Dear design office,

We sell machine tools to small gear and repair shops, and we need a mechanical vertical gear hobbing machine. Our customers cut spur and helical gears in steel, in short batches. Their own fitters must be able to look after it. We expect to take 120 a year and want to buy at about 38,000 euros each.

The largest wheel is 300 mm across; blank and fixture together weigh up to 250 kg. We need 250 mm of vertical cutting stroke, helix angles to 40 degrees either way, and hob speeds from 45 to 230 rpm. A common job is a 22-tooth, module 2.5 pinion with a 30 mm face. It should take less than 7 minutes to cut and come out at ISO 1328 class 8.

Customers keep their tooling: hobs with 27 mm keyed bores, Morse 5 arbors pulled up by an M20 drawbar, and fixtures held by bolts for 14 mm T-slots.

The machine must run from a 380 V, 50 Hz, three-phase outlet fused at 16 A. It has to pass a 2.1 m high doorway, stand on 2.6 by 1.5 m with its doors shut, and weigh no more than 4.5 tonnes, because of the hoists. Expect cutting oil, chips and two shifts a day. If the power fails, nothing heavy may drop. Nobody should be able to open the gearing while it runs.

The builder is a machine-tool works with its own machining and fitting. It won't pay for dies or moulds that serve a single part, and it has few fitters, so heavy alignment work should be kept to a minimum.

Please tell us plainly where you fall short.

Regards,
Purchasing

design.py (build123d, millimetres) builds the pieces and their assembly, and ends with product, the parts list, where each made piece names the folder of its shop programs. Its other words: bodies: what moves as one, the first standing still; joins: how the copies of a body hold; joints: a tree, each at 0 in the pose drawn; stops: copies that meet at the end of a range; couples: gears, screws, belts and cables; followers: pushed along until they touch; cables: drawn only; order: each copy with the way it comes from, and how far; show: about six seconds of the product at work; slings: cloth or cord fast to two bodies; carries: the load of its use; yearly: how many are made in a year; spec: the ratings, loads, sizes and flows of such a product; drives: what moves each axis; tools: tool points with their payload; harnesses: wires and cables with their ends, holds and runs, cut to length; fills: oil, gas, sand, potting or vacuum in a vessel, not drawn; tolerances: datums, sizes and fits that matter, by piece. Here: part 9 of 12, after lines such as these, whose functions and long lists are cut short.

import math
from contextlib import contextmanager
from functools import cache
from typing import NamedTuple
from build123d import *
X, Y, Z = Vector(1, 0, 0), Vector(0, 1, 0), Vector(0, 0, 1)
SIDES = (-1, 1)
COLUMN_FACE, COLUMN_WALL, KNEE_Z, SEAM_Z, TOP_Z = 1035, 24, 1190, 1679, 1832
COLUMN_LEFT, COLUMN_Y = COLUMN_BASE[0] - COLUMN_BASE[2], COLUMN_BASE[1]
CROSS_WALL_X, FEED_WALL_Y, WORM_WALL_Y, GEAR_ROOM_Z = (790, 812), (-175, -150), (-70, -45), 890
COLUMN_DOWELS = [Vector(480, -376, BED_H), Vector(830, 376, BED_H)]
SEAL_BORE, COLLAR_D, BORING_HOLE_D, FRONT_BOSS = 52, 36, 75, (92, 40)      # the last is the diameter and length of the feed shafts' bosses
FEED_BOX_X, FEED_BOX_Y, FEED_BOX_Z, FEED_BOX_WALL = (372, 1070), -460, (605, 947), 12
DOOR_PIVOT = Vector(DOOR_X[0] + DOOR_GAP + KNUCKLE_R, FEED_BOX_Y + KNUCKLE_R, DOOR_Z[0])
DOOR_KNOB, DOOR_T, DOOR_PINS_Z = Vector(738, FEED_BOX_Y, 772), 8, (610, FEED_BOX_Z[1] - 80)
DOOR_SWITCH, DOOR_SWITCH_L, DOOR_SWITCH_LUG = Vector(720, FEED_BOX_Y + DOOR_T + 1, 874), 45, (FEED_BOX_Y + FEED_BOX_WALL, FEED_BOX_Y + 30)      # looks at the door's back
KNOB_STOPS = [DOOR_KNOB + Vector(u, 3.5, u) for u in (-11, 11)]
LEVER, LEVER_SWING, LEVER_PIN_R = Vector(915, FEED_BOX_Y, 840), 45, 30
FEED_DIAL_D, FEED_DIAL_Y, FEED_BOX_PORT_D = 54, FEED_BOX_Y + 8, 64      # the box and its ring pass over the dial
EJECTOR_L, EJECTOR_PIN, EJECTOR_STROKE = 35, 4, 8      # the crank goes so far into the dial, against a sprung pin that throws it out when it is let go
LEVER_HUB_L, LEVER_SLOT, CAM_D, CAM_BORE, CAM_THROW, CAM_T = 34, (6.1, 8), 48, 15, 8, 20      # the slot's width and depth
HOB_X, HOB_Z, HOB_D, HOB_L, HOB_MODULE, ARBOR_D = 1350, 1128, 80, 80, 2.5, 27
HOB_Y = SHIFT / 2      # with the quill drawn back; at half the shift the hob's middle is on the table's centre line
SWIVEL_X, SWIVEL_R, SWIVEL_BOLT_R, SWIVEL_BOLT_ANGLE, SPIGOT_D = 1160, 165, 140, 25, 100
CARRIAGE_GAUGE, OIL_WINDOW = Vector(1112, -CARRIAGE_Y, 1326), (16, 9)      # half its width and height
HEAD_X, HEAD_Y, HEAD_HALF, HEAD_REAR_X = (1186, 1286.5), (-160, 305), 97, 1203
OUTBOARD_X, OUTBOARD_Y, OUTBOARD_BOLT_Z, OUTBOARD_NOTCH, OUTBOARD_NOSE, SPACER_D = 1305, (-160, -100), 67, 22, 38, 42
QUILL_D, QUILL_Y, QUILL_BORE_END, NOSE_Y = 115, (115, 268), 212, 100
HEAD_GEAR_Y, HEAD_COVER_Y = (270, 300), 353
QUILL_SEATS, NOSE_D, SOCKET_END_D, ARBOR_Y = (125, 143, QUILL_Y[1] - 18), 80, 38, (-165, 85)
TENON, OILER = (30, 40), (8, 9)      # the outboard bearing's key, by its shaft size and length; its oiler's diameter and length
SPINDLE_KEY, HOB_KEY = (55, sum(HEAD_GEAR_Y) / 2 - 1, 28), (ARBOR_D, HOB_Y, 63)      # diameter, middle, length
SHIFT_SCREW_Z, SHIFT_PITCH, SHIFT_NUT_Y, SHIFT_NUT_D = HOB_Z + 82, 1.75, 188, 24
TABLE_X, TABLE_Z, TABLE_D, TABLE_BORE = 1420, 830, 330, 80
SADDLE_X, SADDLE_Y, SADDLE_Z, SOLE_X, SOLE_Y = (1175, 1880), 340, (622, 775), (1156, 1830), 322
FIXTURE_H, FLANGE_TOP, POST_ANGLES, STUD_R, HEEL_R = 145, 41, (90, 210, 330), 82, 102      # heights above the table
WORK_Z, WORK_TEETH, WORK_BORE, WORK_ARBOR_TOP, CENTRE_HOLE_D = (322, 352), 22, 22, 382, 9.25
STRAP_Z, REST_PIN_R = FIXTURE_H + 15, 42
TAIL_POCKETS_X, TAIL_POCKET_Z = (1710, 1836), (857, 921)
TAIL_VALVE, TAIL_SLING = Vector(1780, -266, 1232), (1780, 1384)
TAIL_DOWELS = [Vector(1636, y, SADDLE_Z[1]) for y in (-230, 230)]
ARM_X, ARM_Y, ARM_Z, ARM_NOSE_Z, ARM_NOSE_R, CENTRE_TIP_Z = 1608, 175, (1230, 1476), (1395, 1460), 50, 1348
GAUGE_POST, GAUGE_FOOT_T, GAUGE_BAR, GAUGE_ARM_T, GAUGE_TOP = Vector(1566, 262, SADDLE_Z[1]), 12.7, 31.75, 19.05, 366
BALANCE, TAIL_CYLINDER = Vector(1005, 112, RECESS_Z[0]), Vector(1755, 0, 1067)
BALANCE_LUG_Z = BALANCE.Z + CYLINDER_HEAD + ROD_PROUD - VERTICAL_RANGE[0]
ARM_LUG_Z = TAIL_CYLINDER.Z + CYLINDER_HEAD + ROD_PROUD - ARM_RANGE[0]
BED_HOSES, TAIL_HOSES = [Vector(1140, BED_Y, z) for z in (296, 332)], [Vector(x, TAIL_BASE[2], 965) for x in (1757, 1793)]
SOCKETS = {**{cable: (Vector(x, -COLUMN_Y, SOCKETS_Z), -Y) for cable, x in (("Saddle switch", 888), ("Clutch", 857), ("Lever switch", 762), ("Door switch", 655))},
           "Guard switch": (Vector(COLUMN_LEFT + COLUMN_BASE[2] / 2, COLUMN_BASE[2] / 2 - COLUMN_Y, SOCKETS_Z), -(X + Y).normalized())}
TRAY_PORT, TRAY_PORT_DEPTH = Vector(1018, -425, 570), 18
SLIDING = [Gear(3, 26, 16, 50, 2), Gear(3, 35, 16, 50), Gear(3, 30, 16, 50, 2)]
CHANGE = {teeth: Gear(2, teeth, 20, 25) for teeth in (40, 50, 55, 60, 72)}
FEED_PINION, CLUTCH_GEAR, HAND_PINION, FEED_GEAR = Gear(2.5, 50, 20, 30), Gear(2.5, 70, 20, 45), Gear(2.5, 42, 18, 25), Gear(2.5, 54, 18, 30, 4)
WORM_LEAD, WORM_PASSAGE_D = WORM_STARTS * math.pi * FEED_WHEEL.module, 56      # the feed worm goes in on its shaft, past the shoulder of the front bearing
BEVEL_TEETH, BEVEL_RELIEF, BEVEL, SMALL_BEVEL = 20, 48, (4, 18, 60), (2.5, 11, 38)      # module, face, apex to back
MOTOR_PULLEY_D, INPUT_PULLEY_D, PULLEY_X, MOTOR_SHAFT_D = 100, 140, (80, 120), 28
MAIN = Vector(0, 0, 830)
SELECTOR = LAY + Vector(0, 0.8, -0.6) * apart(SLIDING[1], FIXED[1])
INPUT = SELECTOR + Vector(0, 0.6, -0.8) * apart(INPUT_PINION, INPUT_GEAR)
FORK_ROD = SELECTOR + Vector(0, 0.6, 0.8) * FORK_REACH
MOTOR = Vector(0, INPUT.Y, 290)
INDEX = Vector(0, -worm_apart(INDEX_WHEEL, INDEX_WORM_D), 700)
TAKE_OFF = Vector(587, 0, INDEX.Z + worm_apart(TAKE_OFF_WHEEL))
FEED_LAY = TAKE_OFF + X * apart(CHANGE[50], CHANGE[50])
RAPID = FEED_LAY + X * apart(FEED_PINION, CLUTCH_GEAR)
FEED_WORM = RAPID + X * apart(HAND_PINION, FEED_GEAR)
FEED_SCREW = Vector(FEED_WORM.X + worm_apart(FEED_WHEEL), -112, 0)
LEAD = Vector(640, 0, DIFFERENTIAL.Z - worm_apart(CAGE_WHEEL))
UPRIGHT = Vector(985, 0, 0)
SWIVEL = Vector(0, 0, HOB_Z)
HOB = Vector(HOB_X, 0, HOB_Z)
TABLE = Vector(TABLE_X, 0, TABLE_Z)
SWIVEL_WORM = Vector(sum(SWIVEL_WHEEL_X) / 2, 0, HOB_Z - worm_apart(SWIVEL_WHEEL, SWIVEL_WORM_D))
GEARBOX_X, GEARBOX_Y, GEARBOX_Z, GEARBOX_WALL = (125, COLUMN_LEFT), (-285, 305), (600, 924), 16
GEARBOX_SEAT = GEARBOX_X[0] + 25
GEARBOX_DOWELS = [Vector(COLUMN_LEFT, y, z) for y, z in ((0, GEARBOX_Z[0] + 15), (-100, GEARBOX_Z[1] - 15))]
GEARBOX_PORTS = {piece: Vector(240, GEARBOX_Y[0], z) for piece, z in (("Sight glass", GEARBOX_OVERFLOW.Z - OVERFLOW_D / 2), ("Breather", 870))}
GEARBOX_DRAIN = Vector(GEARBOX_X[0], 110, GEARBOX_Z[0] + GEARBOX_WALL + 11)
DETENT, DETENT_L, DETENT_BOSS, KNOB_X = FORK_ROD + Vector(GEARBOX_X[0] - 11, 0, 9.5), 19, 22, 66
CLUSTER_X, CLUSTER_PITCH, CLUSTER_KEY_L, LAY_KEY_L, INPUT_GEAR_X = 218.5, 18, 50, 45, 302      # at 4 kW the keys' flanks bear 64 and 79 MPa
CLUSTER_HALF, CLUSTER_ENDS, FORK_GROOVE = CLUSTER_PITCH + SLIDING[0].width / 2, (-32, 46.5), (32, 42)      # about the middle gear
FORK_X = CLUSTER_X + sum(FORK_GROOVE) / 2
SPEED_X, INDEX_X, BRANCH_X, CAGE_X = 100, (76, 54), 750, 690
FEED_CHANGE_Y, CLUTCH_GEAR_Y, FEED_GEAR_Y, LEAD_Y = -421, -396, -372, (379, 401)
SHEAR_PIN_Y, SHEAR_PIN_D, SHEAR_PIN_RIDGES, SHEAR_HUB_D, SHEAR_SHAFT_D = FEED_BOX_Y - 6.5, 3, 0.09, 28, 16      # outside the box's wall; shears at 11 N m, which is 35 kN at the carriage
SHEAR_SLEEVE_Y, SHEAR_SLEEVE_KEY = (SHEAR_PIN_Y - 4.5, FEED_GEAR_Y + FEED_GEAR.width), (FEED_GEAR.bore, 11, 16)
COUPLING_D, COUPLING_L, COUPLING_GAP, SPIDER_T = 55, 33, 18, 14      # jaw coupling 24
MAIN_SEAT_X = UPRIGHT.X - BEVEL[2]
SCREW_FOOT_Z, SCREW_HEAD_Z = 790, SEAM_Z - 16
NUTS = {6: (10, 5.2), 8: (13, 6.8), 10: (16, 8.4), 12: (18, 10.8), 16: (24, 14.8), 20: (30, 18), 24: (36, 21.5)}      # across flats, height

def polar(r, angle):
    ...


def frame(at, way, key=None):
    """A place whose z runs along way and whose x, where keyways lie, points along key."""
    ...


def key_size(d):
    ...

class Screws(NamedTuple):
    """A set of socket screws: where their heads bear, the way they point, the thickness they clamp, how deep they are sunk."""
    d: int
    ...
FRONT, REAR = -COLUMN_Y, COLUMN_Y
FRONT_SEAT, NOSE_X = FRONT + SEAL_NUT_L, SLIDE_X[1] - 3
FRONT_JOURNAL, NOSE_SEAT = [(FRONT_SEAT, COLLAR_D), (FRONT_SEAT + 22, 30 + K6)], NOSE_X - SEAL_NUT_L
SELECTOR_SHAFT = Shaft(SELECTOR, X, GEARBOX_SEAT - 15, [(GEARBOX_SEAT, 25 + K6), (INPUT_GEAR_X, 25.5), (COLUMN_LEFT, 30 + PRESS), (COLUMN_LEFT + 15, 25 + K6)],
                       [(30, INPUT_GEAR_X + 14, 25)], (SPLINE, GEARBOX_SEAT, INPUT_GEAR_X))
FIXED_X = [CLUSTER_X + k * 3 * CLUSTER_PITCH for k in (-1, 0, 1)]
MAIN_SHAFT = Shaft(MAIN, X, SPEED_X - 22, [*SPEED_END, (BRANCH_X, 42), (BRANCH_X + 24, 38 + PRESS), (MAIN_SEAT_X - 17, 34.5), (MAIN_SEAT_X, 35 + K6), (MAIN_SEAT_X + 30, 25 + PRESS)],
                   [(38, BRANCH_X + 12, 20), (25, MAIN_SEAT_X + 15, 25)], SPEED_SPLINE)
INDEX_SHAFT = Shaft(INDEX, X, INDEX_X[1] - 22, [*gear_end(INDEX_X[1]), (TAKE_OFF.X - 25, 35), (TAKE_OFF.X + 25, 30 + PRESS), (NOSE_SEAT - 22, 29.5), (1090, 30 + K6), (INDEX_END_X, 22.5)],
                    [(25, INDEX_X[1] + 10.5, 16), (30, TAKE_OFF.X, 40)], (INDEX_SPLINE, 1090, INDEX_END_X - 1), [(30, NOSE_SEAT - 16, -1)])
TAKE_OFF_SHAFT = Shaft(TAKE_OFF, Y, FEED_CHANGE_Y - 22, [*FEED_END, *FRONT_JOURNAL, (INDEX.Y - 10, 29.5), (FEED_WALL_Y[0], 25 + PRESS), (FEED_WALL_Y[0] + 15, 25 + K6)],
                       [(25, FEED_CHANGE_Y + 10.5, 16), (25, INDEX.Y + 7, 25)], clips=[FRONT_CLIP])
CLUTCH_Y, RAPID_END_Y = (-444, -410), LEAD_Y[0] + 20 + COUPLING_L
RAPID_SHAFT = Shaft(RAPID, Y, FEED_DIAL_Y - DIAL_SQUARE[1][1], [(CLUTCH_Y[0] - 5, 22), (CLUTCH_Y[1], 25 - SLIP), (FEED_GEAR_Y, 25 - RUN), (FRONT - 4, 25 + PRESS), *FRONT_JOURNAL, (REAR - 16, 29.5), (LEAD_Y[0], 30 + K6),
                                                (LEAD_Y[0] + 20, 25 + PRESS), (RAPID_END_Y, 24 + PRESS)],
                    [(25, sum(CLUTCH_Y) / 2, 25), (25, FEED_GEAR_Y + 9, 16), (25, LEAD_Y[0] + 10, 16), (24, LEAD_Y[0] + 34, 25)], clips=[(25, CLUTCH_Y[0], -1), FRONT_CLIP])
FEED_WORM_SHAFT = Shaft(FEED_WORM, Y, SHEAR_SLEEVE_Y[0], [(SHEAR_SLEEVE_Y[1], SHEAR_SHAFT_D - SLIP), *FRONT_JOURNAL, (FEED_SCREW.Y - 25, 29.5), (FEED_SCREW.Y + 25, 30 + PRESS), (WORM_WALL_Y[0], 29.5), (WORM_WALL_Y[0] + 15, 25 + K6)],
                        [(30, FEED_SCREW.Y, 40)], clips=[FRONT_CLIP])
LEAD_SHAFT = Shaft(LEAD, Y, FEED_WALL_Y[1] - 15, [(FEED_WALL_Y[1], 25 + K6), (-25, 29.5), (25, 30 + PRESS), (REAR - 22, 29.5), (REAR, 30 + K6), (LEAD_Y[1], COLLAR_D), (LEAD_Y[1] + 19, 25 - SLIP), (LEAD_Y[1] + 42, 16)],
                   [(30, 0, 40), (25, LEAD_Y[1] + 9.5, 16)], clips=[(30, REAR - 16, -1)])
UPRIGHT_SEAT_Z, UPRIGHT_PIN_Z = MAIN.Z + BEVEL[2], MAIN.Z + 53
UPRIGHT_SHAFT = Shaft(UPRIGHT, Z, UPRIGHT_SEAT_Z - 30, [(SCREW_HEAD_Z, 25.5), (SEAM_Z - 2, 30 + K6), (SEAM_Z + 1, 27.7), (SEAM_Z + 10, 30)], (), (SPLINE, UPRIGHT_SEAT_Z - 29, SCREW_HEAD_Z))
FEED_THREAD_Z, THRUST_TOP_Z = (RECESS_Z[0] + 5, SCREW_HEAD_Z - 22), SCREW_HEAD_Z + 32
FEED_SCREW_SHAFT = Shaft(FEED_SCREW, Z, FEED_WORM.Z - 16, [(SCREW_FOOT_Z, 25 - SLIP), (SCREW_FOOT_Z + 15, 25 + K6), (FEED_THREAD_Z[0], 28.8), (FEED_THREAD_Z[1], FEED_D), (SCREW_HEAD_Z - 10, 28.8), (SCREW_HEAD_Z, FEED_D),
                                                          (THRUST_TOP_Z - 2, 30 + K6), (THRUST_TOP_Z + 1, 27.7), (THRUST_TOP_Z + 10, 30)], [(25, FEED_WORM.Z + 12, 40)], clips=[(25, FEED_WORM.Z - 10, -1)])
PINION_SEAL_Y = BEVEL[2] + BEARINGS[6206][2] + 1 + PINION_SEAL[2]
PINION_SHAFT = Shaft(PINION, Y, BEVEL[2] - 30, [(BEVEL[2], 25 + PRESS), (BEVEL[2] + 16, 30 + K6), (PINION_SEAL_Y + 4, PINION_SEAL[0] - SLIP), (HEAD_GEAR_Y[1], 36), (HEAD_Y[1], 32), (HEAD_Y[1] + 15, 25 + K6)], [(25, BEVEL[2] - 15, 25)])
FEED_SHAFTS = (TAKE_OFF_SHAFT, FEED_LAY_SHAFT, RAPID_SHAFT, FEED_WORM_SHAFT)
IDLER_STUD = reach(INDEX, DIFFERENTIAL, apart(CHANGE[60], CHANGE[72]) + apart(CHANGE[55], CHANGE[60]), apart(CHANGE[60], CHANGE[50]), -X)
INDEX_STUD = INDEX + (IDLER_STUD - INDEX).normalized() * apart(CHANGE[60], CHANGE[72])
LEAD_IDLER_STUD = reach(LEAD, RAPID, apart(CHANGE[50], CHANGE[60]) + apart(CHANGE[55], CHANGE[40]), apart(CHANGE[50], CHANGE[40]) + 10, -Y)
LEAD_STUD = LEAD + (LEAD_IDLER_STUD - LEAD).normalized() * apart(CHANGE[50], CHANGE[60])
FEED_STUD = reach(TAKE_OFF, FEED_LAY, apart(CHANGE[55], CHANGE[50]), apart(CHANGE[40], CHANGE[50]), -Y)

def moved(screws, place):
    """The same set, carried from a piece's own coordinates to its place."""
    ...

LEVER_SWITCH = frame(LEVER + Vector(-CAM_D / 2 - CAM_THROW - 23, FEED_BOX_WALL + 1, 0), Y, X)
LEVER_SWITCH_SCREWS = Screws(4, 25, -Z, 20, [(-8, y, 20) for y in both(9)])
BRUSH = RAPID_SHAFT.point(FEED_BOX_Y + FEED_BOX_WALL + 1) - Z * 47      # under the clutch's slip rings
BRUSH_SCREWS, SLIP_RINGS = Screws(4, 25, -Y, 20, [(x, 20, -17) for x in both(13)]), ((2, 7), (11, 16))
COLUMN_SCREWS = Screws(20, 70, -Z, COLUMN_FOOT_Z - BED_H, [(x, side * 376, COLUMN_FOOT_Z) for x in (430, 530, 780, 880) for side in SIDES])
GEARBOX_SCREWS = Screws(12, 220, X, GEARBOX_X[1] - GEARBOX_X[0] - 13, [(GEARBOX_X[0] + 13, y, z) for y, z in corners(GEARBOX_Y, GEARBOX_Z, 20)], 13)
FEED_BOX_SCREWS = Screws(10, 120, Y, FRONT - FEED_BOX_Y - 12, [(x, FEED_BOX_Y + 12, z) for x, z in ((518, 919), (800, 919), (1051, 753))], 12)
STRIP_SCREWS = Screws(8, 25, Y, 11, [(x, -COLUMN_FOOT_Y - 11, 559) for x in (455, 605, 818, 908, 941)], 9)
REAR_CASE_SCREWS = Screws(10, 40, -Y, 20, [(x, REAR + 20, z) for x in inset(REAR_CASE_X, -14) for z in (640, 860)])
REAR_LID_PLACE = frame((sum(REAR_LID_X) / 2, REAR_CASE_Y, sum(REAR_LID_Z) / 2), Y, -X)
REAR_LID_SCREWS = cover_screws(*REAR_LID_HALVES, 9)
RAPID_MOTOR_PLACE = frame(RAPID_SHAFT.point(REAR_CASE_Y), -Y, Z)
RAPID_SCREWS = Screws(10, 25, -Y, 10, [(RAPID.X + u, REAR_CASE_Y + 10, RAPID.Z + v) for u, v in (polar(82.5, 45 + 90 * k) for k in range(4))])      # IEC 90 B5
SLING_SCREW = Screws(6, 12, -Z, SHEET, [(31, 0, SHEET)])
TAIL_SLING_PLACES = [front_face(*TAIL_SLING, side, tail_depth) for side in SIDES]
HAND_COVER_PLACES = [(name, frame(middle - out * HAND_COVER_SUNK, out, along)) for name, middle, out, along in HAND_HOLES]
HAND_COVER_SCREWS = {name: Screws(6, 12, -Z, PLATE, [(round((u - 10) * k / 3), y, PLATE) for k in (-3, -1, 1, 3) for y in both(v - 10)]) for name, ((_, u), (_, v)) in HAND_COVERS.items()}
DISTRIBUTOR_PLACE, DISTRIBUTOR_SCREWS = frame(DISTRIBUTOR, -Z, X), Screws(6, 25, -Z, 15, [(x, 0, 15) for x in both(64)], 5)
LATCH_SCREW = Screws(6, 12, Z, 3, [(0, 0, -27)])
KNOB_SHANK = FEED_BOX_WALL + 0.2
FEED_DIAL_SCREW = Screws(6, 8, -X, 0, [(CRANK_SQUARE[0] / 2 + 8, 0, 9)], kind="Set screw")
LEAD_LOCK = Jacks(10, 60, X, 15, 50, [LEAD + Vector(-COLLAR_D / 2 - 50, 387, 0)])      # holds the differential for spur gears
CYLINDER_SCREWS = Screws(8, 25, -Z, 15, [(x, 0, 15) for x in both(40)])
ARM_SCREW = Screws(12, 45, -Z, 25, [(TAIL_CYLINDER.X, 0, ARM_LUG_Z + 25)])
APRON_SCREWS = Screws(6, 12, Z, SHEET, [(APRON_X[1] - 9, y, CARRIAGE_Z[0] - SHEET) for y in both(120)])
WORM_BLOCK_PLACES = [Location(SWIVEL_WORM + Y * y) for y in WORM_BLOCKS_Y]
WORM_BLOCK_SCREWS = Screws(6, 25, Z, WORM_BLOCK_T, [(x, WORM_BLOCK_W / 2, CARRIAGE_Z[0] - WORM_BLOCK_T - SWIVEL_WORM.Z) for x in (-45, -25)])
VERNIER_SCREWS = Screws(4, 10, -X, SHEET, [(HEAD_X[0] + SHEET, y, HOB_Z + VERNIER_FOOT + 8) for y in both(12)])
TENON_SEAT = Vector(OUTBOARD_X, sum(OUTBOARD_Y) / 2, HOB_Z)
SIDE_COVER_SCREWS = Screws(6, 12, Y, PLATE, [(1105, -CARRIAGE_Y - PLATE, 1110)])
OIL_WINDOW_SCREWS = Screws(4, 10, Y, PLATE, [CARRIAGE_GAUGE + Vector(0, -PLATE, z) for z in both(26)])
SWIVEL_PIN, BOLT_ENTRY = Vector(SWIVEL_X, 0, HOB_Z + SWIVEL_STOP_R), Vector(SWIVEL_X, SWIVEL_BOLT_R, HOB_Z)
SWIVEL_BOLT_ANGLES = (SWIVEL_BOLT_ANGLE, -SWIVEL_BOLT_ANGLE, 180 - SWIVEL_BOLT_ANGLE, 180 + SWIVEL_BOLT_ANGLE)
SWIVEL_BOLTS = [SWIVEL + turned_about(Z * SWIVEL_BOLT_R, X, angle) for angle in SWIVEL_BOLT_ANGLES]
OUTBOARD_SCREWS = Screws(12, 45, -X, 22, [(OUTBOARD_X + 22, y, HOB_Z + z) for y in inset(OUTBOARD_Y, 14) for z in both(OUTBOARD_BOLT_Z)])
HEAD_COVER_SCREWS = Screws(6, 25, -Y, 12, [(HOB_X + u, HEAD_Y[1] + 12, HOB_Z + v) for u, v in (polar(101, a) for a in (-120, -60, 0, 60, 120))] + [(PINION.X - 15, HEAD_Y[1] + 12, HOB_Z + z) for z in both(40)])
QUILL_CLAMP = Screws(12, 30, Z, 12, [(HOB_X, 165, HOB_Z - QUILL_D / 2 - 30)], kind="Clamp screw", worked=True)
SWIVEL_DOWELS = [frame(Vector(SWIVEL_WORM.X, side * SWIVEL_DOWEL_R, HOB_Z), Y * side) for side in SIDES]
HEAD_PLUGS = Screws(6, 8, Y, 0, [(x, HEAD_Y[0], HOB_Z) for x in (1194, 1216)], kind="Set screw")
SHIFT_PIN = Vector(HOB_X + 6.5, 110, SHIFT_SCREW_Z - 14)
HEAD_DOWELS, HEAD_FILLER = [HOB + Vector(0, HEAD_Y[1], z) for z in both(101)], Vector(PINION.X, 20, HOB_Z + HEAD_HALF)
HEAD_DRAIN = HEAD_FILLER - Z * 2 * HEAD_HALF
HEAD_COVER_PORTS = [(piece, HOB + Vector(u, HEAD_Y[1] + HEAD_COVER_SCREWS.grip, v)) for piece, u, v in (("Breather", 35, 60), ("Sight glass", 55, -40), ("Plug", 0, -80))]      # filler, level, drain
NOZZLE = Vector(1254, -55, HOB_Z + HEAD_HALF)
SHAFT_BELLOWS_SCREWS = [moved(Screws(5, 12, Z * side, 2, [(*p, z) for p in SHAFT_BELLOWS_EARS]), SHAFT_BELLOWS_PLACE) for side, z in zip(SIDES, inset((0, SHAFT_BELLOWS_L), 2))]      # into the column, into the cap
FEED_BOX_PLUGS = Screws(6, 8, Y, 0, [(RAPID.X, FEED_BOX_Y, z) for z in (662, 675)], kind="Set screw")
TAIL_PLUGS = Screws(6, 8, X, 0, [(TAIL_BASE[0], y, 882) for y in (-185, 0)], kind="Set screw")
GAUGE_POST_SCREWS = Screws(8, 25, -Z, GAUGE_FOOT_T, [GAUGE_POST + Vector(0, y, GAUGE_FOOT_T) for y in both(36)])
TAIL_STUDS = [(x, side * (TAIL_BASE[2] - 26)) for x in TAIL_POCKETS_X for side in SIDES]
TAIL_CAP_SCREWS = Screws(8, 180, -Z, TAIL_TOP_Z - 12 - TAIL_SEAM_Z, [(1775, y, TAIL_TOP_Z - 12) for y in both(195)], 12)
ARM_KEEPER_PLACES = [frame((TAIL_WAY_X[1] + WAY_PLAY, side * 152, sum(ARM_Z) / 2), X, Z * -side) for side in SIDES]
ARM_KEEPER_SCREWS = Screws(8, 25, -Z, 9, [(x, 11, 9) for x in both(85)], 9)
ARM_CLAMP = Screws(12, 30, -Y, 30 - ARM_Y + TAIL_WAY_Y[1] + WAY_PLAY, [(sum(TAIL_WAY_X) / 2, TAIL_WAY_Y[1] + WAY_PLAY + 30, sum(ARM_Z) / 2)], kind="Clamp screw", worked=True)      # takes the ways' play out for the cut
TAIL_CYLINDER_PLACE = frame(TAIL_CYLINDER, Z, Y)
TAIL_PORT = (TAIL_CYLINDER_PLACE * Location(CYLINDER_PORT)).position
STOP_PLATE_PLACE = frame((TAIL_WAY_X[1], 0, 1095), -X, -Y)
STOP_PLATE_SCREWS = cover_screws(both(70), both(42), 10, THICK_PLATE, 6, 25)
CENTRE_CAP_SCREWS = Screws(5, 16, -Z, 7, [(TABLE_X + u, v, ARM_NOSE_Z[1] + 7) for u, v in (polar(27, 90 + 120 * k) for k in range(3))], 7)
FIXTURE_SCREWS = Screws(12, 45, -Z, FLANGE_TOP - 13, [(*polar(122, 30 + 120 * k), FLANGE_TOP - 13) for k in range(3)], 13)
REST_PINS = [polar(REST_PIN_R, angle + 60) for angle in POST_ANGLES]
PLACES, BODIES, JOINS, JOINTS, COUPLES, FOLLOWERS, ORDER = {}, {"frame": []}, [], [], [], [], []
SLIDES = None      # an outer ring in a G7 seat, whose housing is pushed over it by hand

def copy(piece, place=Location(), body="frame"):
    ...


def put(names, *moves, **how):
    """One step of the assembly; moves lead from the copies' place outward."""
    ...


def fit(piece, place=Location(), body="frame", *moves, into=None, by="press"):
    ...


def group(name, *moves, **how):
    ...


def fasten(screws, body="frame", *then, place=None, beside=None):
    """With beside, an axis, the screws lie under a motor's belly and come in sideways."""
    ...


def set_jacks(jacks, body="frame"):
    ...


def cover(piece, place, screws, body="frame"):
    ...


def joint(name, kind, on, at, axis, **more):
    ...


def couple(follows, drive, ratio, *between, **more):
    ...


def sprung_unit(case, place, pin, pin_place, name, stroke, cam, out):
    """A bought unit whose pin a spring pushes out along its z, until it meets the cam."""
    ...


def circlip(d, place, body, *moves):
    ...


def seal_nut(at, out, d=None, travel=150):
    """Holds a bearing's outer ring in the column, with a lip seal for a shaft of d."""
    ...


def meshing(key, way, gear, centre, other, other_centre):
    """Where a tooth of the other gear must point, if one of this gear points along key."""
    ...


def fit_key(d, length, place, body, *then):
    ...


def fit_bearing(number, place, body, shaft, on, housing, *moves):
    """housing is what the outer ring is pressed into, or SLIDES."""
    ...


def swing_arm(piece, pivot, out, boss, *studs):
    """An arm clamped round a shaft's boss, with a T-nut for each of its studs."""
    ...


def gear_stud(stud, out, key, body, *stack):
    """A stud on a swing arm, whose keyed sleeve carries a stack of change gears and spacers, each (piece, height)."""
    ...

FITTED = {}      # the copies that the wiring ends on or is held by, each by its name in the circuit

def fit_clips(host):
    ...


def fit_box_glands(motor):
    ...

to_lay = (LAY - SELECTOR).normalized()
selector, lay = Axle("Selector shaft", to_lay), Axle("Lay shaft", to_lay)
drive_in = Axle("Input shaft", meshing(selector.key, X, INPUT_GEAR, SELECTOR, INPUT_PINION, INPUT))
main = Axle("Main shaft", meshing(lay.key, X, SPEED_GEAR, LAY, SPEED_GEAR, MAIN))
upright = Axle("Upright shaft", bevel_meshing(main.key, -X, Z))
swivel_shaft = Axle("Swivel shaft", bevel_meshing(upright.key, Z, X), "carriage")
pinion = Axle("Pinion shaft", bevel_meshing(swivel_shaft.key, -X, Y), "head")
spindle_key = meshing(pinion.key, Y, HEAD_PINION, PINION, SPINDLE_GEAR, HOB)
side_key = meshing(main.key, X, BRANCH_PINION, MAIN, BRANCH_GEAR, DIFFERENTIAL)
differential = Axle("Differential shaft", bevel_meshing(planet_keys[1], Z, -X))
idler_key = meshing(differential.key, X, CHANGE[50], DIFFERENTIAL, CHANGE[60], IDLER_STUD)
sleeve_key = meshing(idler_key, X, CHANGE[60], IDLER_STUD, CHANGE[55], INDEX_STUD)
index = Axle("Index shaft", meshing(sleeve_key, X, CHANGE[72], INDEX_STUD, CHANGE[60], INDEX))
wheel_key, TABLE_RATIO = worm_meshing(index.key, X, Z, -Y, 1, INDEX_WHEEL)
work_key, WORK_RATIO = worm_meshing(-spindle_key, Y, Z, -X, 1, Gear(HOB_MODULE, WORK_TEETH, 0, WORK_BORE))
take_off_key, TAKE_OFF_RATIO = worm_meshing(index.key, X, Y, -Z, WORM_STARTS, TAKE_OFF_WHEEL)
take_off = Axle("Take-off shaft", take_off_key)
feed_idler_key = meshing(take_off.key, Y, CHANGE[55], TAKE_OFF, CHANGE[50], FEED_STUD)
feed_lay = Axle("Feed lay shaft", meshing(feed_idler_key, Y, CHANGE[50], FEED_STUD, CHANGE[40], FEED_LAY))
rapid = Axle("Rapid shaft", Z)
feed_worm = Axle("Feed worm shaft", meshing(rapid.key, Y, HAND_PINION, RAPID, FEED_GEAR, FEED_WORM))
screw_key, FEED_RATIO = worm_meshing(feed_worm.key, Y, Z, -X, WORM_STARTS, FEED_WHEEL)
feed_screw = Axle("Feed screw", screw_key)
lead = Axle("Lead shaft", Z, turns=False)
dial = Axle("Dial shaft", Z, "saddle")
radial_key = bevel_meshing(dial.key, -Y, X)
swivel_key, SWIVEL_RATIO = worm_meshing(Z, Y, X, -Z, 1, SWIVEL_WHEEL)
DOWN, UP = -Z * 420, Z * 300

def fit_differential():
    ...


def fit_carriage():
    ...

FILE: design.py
def fit_column():
    column = "Column-1"
    with group("column", -X * 1700):
        fit("Column")
        fit("Oil distributor", DISTRIBUTOR_PLACE, "frame", -Z * 70, -X * 50, Y * 200)
        fasten(DISTRIBUTOR_SCREWS, "frame", DOWN, place=DISTRIBUTOR_PLACE)
        fit("End cap", frame(MAIN_SHAFT.point(NOSE_X - 8), X), "frame", X * 40, into=column)
        main.bearing(6207, MAIN_SEAT_X - 17, column, X * 25, DOWN)
        fit_bearing(6009, UPRIGHT_SHAFT.place(UPRIGHT_SEAT_Z, upright.key), upright.body, "Upright bevel-1", "frame", column, DOWN)
        fit("Upright bevel", UPRIGHT_SHAFT.place(MAIN.Z, upright.key), upright.body, DOWN)
        main.carry("Bevel", UPRIGHT.X, DOWN, way=-1)
        main.carry("Branch pinion", BRANCH_X, DOWN)
        with group("main shaft", -X * 950):
            main.fit()
            main.keys(0, 1)
        differential.bearing(6302, CROSS_WALL_X[0], column, -X * 20, DOWN)
        fit_differential()
        lead.bearing(6205, FEED_WALL_Y[1] - 15, column, Y * 30, DOWN)
        lead.carry("Worm", 0, DOWN)
        with group("lead shaft", Y * 620):
            lead.fit()
            lead.bearing(6206, REAR - 16, column, -Y * 540)
            lead.circlip(-Y * 540)
            lead.keys(0)
        for axle in (take_off, feed_lay):
            axle.bearing(6205, FEED_WALL_Y[0], column, -Y * 30, DOWN)
        index.carry("Worm", TAKE_OFF.X, -X * 129, -Y * 200)
        with group("index shaft", -X * 1600):
            index.fit()
            index.keys(1)
        index.circlip(X * 560)
        index.bearing(6206, NOSE_SEAT - 16, column, X * 560)
        seal_nut(INDEX_SHAFT.point(NOSE_SEAT), X, 30, 560)
        take_off.carry("Take-off wheel", INDEX.Y, Z * 10, -X * 129, -Y * 220)
        with group("take-off shaft", -Y * 320):
            take_off.fit()
            take_off.bearing(6206, FRONT_SEAT, column, Y * 220)
            take_off.circlip(Y * 220, which=-1)
            take_off.keys(1)
        with group("feed lay shaft", -Y * 320):
            feed_lay.fit()
            feed_lay.bearing(6206, FRONT_SEAT, column, Y * 220)
            feed_lay.circlip(Y * 220, which=-1)
        balance = Location(BALANCE)
        put([copy("Cylinder", balance), copy("Piston rod", Location((BALANCE.X, BALANCE.Y, BALANCE_LUG_Z)), "carriage")], Z * 260, X * 250)
        fasten(CYLINDER_SCREWS, "frame", Z * 20, Y * -70, X * 250, place=balance)
        fit_carriage()
        upright.fit(Z * 900)
        across = upright.key.cross(Z)
        fit("Dowel 6x50", frame(UPRIGHT_SHAFT.point(UPRIGHT_PIN_Z) - across * 25, across), upright.body, across * 72, DOWN, into="Upright bevel-1")
        upright.bearing(6206, SCREW_HEAD_Z, column, Z * 80)
        upright.carry("Locknut KM6", SEAM_Z, Z * 60, pressed=False)
        feed_worm.bearing(6205, WORM_WALL_Y[0], column, -Y * 30, -X * 12, DOWN)
        feed_screw.fit(Z * 1000)
        for k in range(2):
            feed_screw.bearing(7206, SCREW_HEAD_Z + 16 * k, column, Z * 80)
        feed_screw.carry("Locknut KM6", THRUST_TOP_Z, Z * 60, pressed=False)
        seal_nut(FEED_SCREW_SHAFT.point(THRUST_TOP_Z), Z)
        feed_screw.bearing(6205, SCREW_FOOT_Z, column, DOWN)
        feed_screw.keys(0, then=(DOWN,))
        feed_screw.carry("Feed wheel", FEED_WORM.Z, -Z * 120, Y * 35, X * 150, pressed=False)
        feed_screw.circlip(DOWN)
        with group("feed worm shaft", -Y * 4 * WORM_LEAD, -Y * 340, lead=WORM_LEAD, at=list(FEED_WORM)):      # the worm is pressed on at the bench, and screwed into its wheel
            feed_worm.fit()
            feed_worm.bearing(6206, FRONT_SEAT, column, Y * 330)
            feed_worm.circlip(Y * 330, which=-1)
            feed_worm.keys(0)
            feed_worm.carry("Worm", FEED_SCREW.Y, Y * 120)
        with group("rapid shaft", -Y * 1000):
            rapid.fit()
            rapid.bearing(6206, FRONT_SEAT, column, Y * 850)
            rapid.circlip(Y * 850, which=-1)
        rapid.bearing(6206, REAR - 16, column, Y * 160)
        for shaft in FEED_SHAFTS:
            seal_nut(shaft.point(FRONT_SEAT), -Y, COLLAR_D, 180)
        seal_nut(LEAD_SHAFT.point(REAR), Y, COLLAR_D)
        for name, place in HAND_COVER_PLACES:
            cover(name, place, HAND_COVER_SCREWS[name])
        fit("Apron", Location(), "carriage", -Z * 2, X * 200)
        fasten(APRON_SCREWS, "carriage", X * 200)
    fasten(COLUMN_SCREWS)
    fasten(SHAFT_BELLOWS_SCREWS[0])
    for point in COLUMN_DOWELS:
        fit("Dowel 16x60", Location(point - Z * 20), "frame", Z * 80, into=column)

def fit_gearbox():
    box, column = "Gearbox-1", "Column-1"
    for point in GEARBOX_DOWELS:
        fit("Dowel 10x30", frame(point - X * 15, X), "frame", -X * 40, into=column)
    drive_in.bearing(6206, COLUMN_LEFT, column, -X * 60)
    with group("lay shaft", -X * 350):
        lay.fit()
        for k, (piece, x) in enumerate(zip(("Lay gear 44", "Lay gear 35", "Lay gear 40"), FIXED_X)):
            lay.keys(k)
            lay.carry(piece, x - 8, X * 220)
        lay.bearing(6206, COLUMN_LEFT, column, X * 40)
    with group("selector shaft", -X * 17, -to_lay * 30, Y * 400):
        selector.fit()
        cluster = SELECTOR_SHAFT.place(CLUSTER_X, to_lay)
        with group("cluster", -X * 160):
            fit("Cluster", cluster, "cluster")
            fit("Cluster key", cluster * Location(X * (SLIDING[1].bore / 2 - key_size(SLIDING[1].bore)[2])), "cluster", to_lay * 12)
            fit("Sliding gear 35", cluster * Location(Z * -SLIDING[1].width / 2), "cluster", -X * 60, into="Cluster-1")
            for piece, side in (("Sliding gear 26", -1), ("Sliding gear 30", 1)):
                face = SELECTOR_SHAFT.point(CLUSTER_X + side * CLUSTER_HALF)
                fit(piece, frame(face, -X * side, to_lay), "cluster", X * side * 60, into="Cluster-1")
                circlip(SLIDING[1].bore, frame(face, X * side, -to_lay), "cluster")
        selector.keys(0)
        selector.carry("Input gear", INPUT_GEAR_X, X * 60)
        selector.bearing(6205, COLUMN_LEFT, column, X * 40)
    with group("input shaft", -X * 17, (INPUT - SELECTOR).normalized() * 20, Y * 300):
        drive_in.fit()
        drive_in.keys(1)
        drive_in.carry("Input pinion", INPUT_GEAR_X, X * 60)
    fit("Fork", frame(FORK_ROD + X * FORK_X, X, (SELECTOR - FORK_ROD).normalized()), "fork", (FORK_ROD - SELECTOR).normalized() * 250)
    fit("Fork rod", frame(FORK_ROD, X), "fork", -X * 420, into="Fork-1")
    for axle in (drive_in, lay, main, differential, index):
        axle.bearing(6206, GEARBOX_SEAT - 16, SLIDES, -X * 170)
    selector.bearing(6205, GEARBOX_SEAT - 15, SLIDES, -X * 170)
    fit("Gearbox", Location(), "frame", -X * 380)
    fasten(GEARBOX_SCREWS)
    for axle in (drive_in, lay, main, differential, index):
        fit("Lip seal 30x55x7", frame(axle.shaft.point(GEARBOX_X[0] + 7), -X), "frame", -X * 150, into=box)
    put([copy(piece, frame(point, -Y)) for piece, point in GEARBOX_PORTS.items()], -Y * 30)
    fit("Plug", frame(GEARBOX_DRAIN, -X), "frame", -X * 30)
    sprung_unit("Ball plunger", Location(DETENT), "Detent ball", frame(DETENT + Z * 0.13, -Z), "detent", (-2, 0), "Fork rod-1", [Z * 120])
    fit("Ball knob", frame(FORK_ROD + X * KNOB_X, -X), "fork", -X * 30)
    for axle in (drive_in, differential, index):
        axle.keys(0, then=(-X * 150,))
    drive_in.change_gear("Input pulley", PULLEY_X[0], width=PULLEY_X[1] - PULLEY_X[0])
    put([copy("Belt", frame(MOTOR + X * PULLEY_X[0], X, Z))], in_place="wound")
    geared = [lay.change_gear("Speed gear", SPEED_X), main.change_gear("Speed gear", SPEED_X)]
    couple(lay.body, main.body, -1, *geared)
    pivot, stud, idler_stud = (point + X * GEARBOX_X[0] for point in (INDEX, INDEX_STUD, IDLER_STUD))
    swing_arm("Index swing arm", pivot, -X, box, stud, idler_stud)
    first = differential.change_gear("Change gear 50", INDEX_X[0])
    idler, _ = gear_stud(idler_stud, -X, idler_key, "idler", ("Change gear 60", 7), ("Idler spacer", 27))
    second, _, third = gear_stud(stud, -X, sleeve_key, "index sleeve", ("Change gear 55", 7), ("Gear spacer", 27), ("Change gear 72", 29))
    couple("idler", differential.body, -50 / 60, idler, first)
    couple("index sleeve", "idler", -60 / 55, second, idler)
    couple(index.body, "index sleeve", -72 / 60, index.change_gear("Change gear 60", INDEX_X[1]), third)


def fit_feed_box():
    out = -Y * 160
    sleeve, across = frame(FEED_WORM_SHAFT.point(SHEAR_SLEEVE_Y[1]), -Y, feed_worm.key), Y.cross(feed_worm.key)
    with group("shear sleeve", out):
        fit("Shear sleeve", sleeve, feed_worm.body)
        fit_key(FEED_GEAR.bore, SHEAR_SLEEVE_KEY[2], sleeve * Location(Z * SHEAR_SLEEVE_KEY[1]), feed_worm.body)
        fit("Feed gear", sleeve, feed_worm.body, out, into="Shear sleeve-1")
    swing_arm("Swing arm", TAKE_OFF_SHAFT.point(FRONT), -Y, "Column-1", FEED_STUD + Y * FRONT)
    rapid.keys(1, then=(out,))
    rapid.carry("Hand pinion", FEED_GEAR_Y, out)
    feed_lay.keys(1, then=(out,))
    feed_lay.carry("Feed pinion", CLUTCH_GEAR_Y, out)
    feed_lay.circlip()
    key = meshing(feed_lay.key, Y, FEED_PINION, FEED_LAY, CLUTCH_GEAR, RAPID)
    with group("clutch cup", out):
        fit("Clutch cup", RAPID_SHAFT.place(CLUTCH_Y[0], key), "clutch gear")
        fit("Clutch gear", RAPID_SHAFT.place(CLUTCH_GEAR_Y, key), "clutch gear", Y * 50, into="Clutch cup-1")
        fit("Clutch bush", RAPID_SHAFT.place(CLUTCH_Y[1] + 0.2, key), "clutch gear", Y * 50, into="Clutch cup-1")
    rapid.keys(0, then=(out,))
    rapid.carry("Clutch", CLUTCH_Y[0], out, pressed=False)
    rapid.circlip()
    for axle in (take_off, feed_lay):
        axle.keys(0, then=(out,))
    _, idler = gear_stud(FEED_STUD + Y * FRONT, -Y, feed_idler_key, "feed idler", ("Idler spacer", 7), ("Change gear 50", 29))
    couple("feed idler", take_off.body, -55 / 50, idler, take_off.change_gear("Change gear 55", FEED_CHANGE_Y))
    couple(feed_lay.body, "feed idler", -50 / 40, feed_lay.change_gear("Change gear 40", FEED_CHANGE_Y), idler)
    rapid.carry("Feed dial", FEED_DIAL_Y, -Y * 60, pressed=False, way=-1)
    fasten(FEED_DIAL_SCREW, rapid.body, place=PLACES["Feed dial"][0])
    socket = frame(RAPID_SHAFT.point(RAPID_SHAFT.start), -Y)
    put([copy("Ejector", socket, rapid.body), copy("Ejector pin", socket, "ejector")], -Y * 60)
    joint("ejector", "slide", rapid.body, socket.position, -Y, range=(-EJECTOR_STROKE, 0), holds_by="hand")
    for cable, (mouth, way) in SOCKETS.items():      # their leads go in first, on draw cords to the hatchway
        FITTED["socket", cable] = fit("Panel socket", frame(mouth, way, way.cross(Z)), "frame", way * 60)
    with group("feed box", -Y * 250):
        fit("Feed box")
        fit_clips("Feed box")
        fit("Dowel 6x24", frame(LEVER - Z * LEVER_PIN_R + Y * 17, -Y), "frame", -Y * 40, into="Feed box-1")
        hub = frame(LEVER, -Y, Z)
        with group("lever hub", -Y * 60):
            fit("Lever hub", hub, "lever")
            fit("Lever spindle", hub, "lever", -Y * 80, into="Lever hub-1")
        fit("Wave washer", hub * Location((0, 0, -FEED_BOX_WALL - 0.6)), "lever", Y * 140)
        fit("Lever cam", frame(LEVER + Vector(-CAM_THROW, FEED_BOX_WALL + 0.7, 0), Y, -X), "lever", Y * 140, into="Lever spindle-1")
        fit("Lever rod", Location(LEVER + Vector(0, -22, 28)), "lever", Z * 60)
        fit("Lever knob", Location(LEVER + Vector(0, -22, 112)), "lever", Z * 60)
        sprung_unit("Lever switch", LEVER_SWITCH, "Lever plunger", frame((LEVER_SWITCH * Location((22.98, 0, 10))).position, X), "lever switch", (0, 4), "Lever cam-1", [Y * 140])
        fasten(LEVER_SWITCH_SCREWS, place=LEVER_SWITCH)
        fit("Clutch brush", Location(BRUSH), "frame", Y * 140)
        fasten(BRUSH_SCREWS, place=Location(BRUSH))
        fit("Door switch", frame(DOOR_SWITCH, Y), "frame", Y * 120)
        fit("Grommet", frame(TRAY_PORT + Z * TRAY_PORT_DEPTH, -Z), "frame", -Z * 60, into="Feed box-1")
        fit("Dial ring", frame(RAPID_SHAFT.point(FEED_BOX_Y), -Y), "frame", -Y * 40, into="Feed box-1")
        fit("Feed door", Location(DOOR_PIVOT), "feed door", -Y * 60)
        for z, way in zip(DOOR_PINS_Z, (-Z, Z)):
            fit("Dowel 6x80", Location((DOOR_PIVOT.X, DOOR_PIVOT.Y, z)), "frame", way * 110, into="Feed box-1")
        for point in KNOB_STOPS:
            fit("Dowel 4x12", frame(point, Y), "feed door", Y * 140, into="Feed door-1")
        knob = frame(DOOR_KNOB, -Y, X)
        fit("Door knob", knob, "door knob", -Y * 40)
        fit("Knob washer", knob * Location((0, 0, -KNOB_SHANK)), "door knob", Y * 140)
        fit("Latch tongue", knob * Location((0, 0, 24 - KNOB_SHANK)), "door knob", Y * 140)
        fasten(LATCH_SCREW, "door knob", place=knob * Location((0, 0, 24 - KNOB_SHANK)))
    fasten(FEED_BOX_SCREWS)
    fasten(FEED_BOX_PLUGS)
    fasten(STRIP_SCREWS)
    fit("Shear pin", frame(FEED_WORM_SHAFT.point(SHEAR_PIN_Y) - across * SHEAR_HUB_D / 2, across), feed_worm.body, across * 31, out, into="Shear sleeve-1")
    fit("Shaft cap", frame(FEED_WORM_SHAFT.point(FEED_BOX_Y), -Y), "frame", -Y * 40)


def fit_rear_case():
    out = Y * 160
    lead.keys(1, then=(out,))
    key = meshing(lead.key, Y, CHANGE[60], LEAD, CHANGE[50], LEAD_STUD)
    swing_arm("Lead swing arm", LEAD + Y * REAR, Y, "Column-1", LEAD_STUD + Y * REAR, LEAD_IDLER_STUD + Y * REAR)
    gear_stud(LEAD_STUD + Y * REAR, Y, key, "frame", ("Change gear 55", 7), ("Gear spacer", 27), ("Change gear 50", 29))
    gear_stud(LEAD_IDLER_STUD + Y * REAR, Y, meshing(key, Y, CHANGE[55], LEAD_STUD, CHANGE[40], LEAD_IDLER_STUD), "frame", ("Change gear 40", 7), ("Idler spacer", 27))
    lead.change_gear("Change gear 60", LEAD_Y[1], 1)
    set_jacks(LEAD_LOCK)
    rapid.keys(2, then=(out,))
    rapid.carry("Change gear 50", LEAD_Y[0], out)
    rapid.keys(3, then=(out,))
    rapid.carry("Coupling hub", LEAD_Y[0] + 20, out)
    rapid.carry("Coupling spider", RAPID_END_Y + COUPLING_GAP / 2, out, pressed=False)
    fit("Rear case", Location(), "frame", Y * 250)
    fasten(REAR_CASE_SCREWS)
    fit_clips("Rear case")
    with group("rapid motor", Y * 120):
        put([copy("Rapid motor", RAPID_MOTOR_PLACE), copy("Rapid motor shaft", RAPID_MOTOR_PLACE, rapid.body)])
        fit_box_glands("Rapid motor")
        fit_key(24, 40, RAPID_MOTOR_PLACE * Location((0, 0, 25)), rapid.body)
        fit("Coupling hub", frame(RAPID_SHAFT.point(RAPID_END_Y + COUPLING_GAP + COUPLING_L), -Y, rapid.key), rapid.body, -Y * 60, into="Rapid motor shaft-1")
    fasten(RAPID_SCREWS, beside=Axis(RAPID, Y))
    cover("Rear lid", REAR_LID_PLACE, REAR_LID_SCREWS)


def fit_head():
    at, on, spindle = Location(), "head", frame(HOB, Y, spindle_key)
    along = lambda y: spindle * Location((0, 0, y))
    fit("Dowel 10x30", frame(SWIVEL_PIN - X * 20, X), "carriage", X * 60, into="Carriage-1")
    for point, angle in zip(SWIVEL_BOLTS, SWIVEL_BOLT_ANGLES):
        name = copy("T-bolt", frame(point + X * (SWIVEL_X - 18), X, (point - SWIVEL).normalized()), on)
        put([name], X * 60, turn={"at": list(SWIVEL), "axis": list(X), "angle": (90 - angle) % 360 - 180})
    with group("head", X * 70, Z * 100, -Y * 900):
        fit("Head", at, on)
        fit("Swivel wheel", frame(SWIVEL + X * SWIVEL_WORM.X, X, swivel_key), on, -X * 60, into="Head-1")
        for place in SWIVEL_DOWELS:
            fit("Dowel 6x24", place, on, Plane(place).z_dir * 40, into="Head-1")
        fit("Vernier", at, on, X * 5, Z * 60)
        fasten(VERNIER_SCREWS, on)
        fit_key(*TENON, frame(TENON_SEAT - X * TENON[0] / 2, Y, X), on)
        pinion.bearing(6206, BEVEL[2], "Head-1", Y * 280)
        fit("Lip seal 35x62x7", frame(PINION_SHAFT.point(PINION_SEAL_Y), -Y), on, Y * 280, into="Head-1")
        fit("Quill seal", frame(HOB + Y * QUILL_BORE_END, -Y), on, Y * 120, into="Head-1")
        pinion.fit(Y * 340)
        pinion.keys(0, then=(-Y * 45, -X * 200))
        pinion.carry("Bevel", 0, -Y * 42, -X * 200)
        with group("quill", Y * 250):
            fit("Quill", frame(HOB, Y, Z), "quill")
            for y in (QUILL_SEATS[1], QUILL_SEATS[0]):
                fit_bearing(7012, along(y), "hob", "Spindle-1", "quill", "Quill-1", -Y * 80)
            fit("Spindle", spindle, "hob", -Y * 250)
            fit("Spindle spacer", along(QUILL_SEATS[1] + 18), "hob", Y * 180)
            fit_bearing(7012, along(QUILL_SEATS[2]), "hob", "Spindle-1", "quill", "Quill-1", Y * 80)
            fit("Lip seal 80x95x8", frame(HOB + Y * (QUILL_Y[0] + 8), -Y), "quill", -Y * 40, into="Quill-1")
            fit_key(SPINDLE_KEY[0], SPINDLE_KEY[2], along(SPINDLE_KEY[1]), "hob")
        fit("Spindle gear", frame(HOB + Y * HEAD_GEAR_Y[1], -Y, spindle_key), "hob", Y * 80, into="Spindle-1")
        fit("Locknut KM10", along(HEAD_GEAR_Y[1]), "hob", Y * 40)
        pinion.bearing(6205, HEAD_Y[1], SLIDES, Y * 40)
        for point in HEAD_DOWELS:
            fit("Dowel 6x24", frame(point - Y * 12, Y), on, Y * 30, into="Head-1")
        fit("Head cover", at, on, Y * 80)
        fit("Dipstick", Location(HEAD_FILLER), on, Z * 120)
        fit("Plug", frame(HEAD_DRAIN, -Z), on, -Z * 30)
        put([copy(piece, frame(point, Y), on) for piece, point in HEAD_COVER_PORTS], Y * 30)
        fasten(HEAD_COVER_SCREWS, on)
        fit("Shift nut", frame(HOB + Y * SHIFT_NUT_Y, Z, X), "quill", Z * 90, into="Quill-1")
        fit("Shift screw", frame((HOB_X, 0, SHIFT_SCREW_Z), Y), "shift screw", -Y * 130)
        fit("Dowel 4x28", Location(SHIFT_PIN), on, Z * 60, into="Head-1")
        fasten(QUILL_CLAMP, on)
        fasten(HEAD_PLUGS, on)
        with group("arbor", -Y * 140, X * 150):
            fit("Hob arbor", spindle, "hob")
            fit("Inner spacer", along(HOB_Y + HOB_L / 2), "hob", -Y * 320)
            fit_key(ARBOR_D, HOB_KEY[2], along(HOB_Y), "hob")
            fit("Hob", along(HOB_Y), "hob", -Y * 300)
            fit("Outer spacer", along(ARBOR_Y[0]), "hob", -Y * 200)
            fit("Nut M24", along(ARBOR_Y[0] - NUTS[24][1]), "hob", -Y * 60)
        fasten(Screws(20, 120, -Y, 0, [HOB + Y * (HEAD_GEAR_Y[1] + 13)], worked=True), "hob")      # the drawbar
        fit("Drawbar plug", frame(HOB + Y * HEAD_COVER_Y, Y), on, Y * 30)
        with group("outboard bearing", -Y * 140):
            fit("Outboard bearing", Location(HOB), on)
            fit("Outboard bush", frame(HOB + Y * OUTBOARD_Y[0], Y), on, -Y * 80, into="Outboard bearing-1")
            fit("Ball oiler", frame((HOB_X + OUTBOARD_NOSE, TENON_SEAT.Y, HOB_Z), -X), on, X * 30, into="Outboard bearing-1")
        fasten(OUTBOARD_SCREWS, on)
    for point in SWIVEL_BOLTS:
        fit("Washer M16", frame(point + X * HEAD_X[0], X), on, X * 40)
        fit("Nut M16", frame(point + X * (HEAD_X[0] + 3), X), on, X * 40)
    with group("swivel worm", -Z * 60, -Y * 500):
        fit("Swivel worm", frame(SWIVEL_WORM, Y, Z), "swivel worm")
        for place, side in zip(WORM_BLOCK_PLACES, SIDES):
            fit("Worm block", place, "carriage", Y * side * 60)
    for place in WORM_BLOCK_PLACES:
        fasten(WORM_BLOCK_SCREWS, "carriage", place=place)
    put([copy(piece, Location(NOZZLE), on) for piece in ("Nozzle cock", "Nozzle riser", "Nozzle")], Z * 60)
    fit("Side cover", at, "carriage", -Y * 40)
    fasten(SIDE_COVER_SCREWS, "carriage")
    fasten(OIL_WINDOW_SCREWS, "carriage")
    fit("Oil window", frame(CARRIAGE_GAUGE, -Y), "carriage", -Y * 40, into="Carriage-1")

def fit_tailstock():
    at, on = Location(), "saddle"
    put([copy("Stud M16x130", Location((x, y, SADDLE_Z[1] + 106)), on) for x, y in TAIL_STUDS], Z * 60)
    with group("tailstock", Z * 120, X * 600):
        fit("Tail column", at, on)
        fasten(TAIL_PLUGS, on)
        put([copy("Gland", frame(p, Y), on) for p in TAIL_HOSES], Y * 40)
        put([copy("Cylinder", TAIL_CYLINDER_PLACE, on), copy("Piston rod", Location((TAIL_CYLINDER.X, 0, ARM_LUG_Z)), "arm")], Z * 850)
        fasten(CYLINDER_SCREWS, on, Z * 600, place=TAIL_CYLINDER_PLACE)
        fit("Check valve", frame(TAIL_PORT, -Y), on, -Y * 20, -Z * 120)
        cover("Stop plate", STOP_PLATE_PLACE, STOP_PLATE_SCREWS, on)
        with group("arm", Z * 420):
            fit("Arm", at, "arm")
            for z, side in ((ARM_NOSE_Z[0], -1), (ARM_NOSE_Z[1] - 12, 1)):
                fit_bearing(7004, Location((TABLE_X, 0, z)), "centre", "Centre-1", "arm", "Arm-1", Z * side * 60)
            fit("Centre", Location((TABLE_X, 0, ARM_NOSE_Z[0])), "centre", -Z * 130)
            fit("Locknut KM4", Location((TABLE_X, 0, ARM_NOSE_Z[1])), "centre", Z * 40)
            cover("Centre cap", Location((TABLE_X, 0, ARM_NOSE_Z[1])), moved(CENTRE_CAP_SCREWS, Location((-TABLE_X, 0, -ARM_NOSE_Z[1]))), "arm")
            for place in ARM_KEEPER_PLACES:
                cover("Arm keeper", place, ARM_KEEPER_SCREWS, "arm")
        fasten(ARM_SCREW, "arm", Z * 200)
        fasten(ARM_CLAMP, "arm")
        fit("Tail cap", at, on, Z * 250)
        fasten(TAIL_CAP_SCREWS, on)
        valve = frame(TAIL_VALVE, -Y, -X)
        put([copy("Hand valve", valve, on), copy("Valve spool", valve, "valve")], -Y * 100)
        fit("Valve knob", frame(TAIL_VALVE + Vector(-56, -33, 0), -X), "valve", -X * 40)
        for place in TAIL_SLING_PLACES:
            cover("Sling cover", place, SLING_SCREW, on)
    for x, y in TAIL_STUDS:
        fit("Nut M16", Location((x, y, TAIL_POCKET_Z[0])), on, Z * 27, Y * math.copysign(120, y))
    for point in TAIL_DOWELS:
        fit("Dowel 16x60", Location(point - Z * 22), on, Z * 110, into="Tail column-1")
    with group("gauge post", Y * 200):
        fit("Gauge foot", Location(GAUGE_POST), on)
        fit("Gauge post", Location(GAUGE_POST), on, Z * 40, into="Gauge foot-1", by="weld")
        fit("Gauge arm", Location(GAUGE_POST), on, -X * 40, into="Gauge post-1", by="weld")
    fasten(GAUGE_POST_SCREWS, on)


def fit_fixture(table):
    at = lambda x, y, z, turn=0: table * Location((x, y, z), (0, 0, turn))
    for (x, y, _), k in zip(FIXTURE_SCREWS.seats, range(3)):
        fit("T-nut 14", at(x, y, -14, 30 + 120 * k), "table", Plane(at(x, y, 0, 30 + 120 * k)).x_dir * -80, Z * 40, -Y * 500)
    with group("fixture", Z * 8, X * 60, -Y * 600):
        fit("Fixture", table, "table")
        fit("Work arbor", table, "table", Z * 60)
        put([copy("Rest pin", at(x, y, STRAP_Z), "table") for x, y in REST_PINS], Z * 40)
        put([copy("Heel post", at(*polar(HEEL_R, a), FLANGE_TOP), "table") for a in POST_ANGLES], Z * 40)
        put([copy("Stud M12x170", at(*polar(STUD_R, a), FLANGE_TOP + 150), "table") for a in POST_ANGLES], Z * 40)
        put([copy("Strap", at(0, 0, STRAP_Z, a), "table") for a in POST_ANGLES], Z * 60)
        put([copy("Nut M12", at(*polar(STUD_R, a), STRAP_Z + 14), "table") for a in POST_ANGLES], Z * 40)
        fit("Work gear", frame(TABLE + Z * WORK_Z[0], Z, work_key), "table", Z * 80)
        fit("Work collar", at(0, 0, WORK_Z[1]), "table", Z * 50)
        fit("Nut M20", at(0, 0, WORK_Z[1] + 6), "table", Z * 40)
    for seat in moved(FIXTURE_SCREWS, table).seats:
        fasten(FIXTURE_SCREWS._replace(seats=[seat]), "table", Y * math.copysign(500, seat.Y))
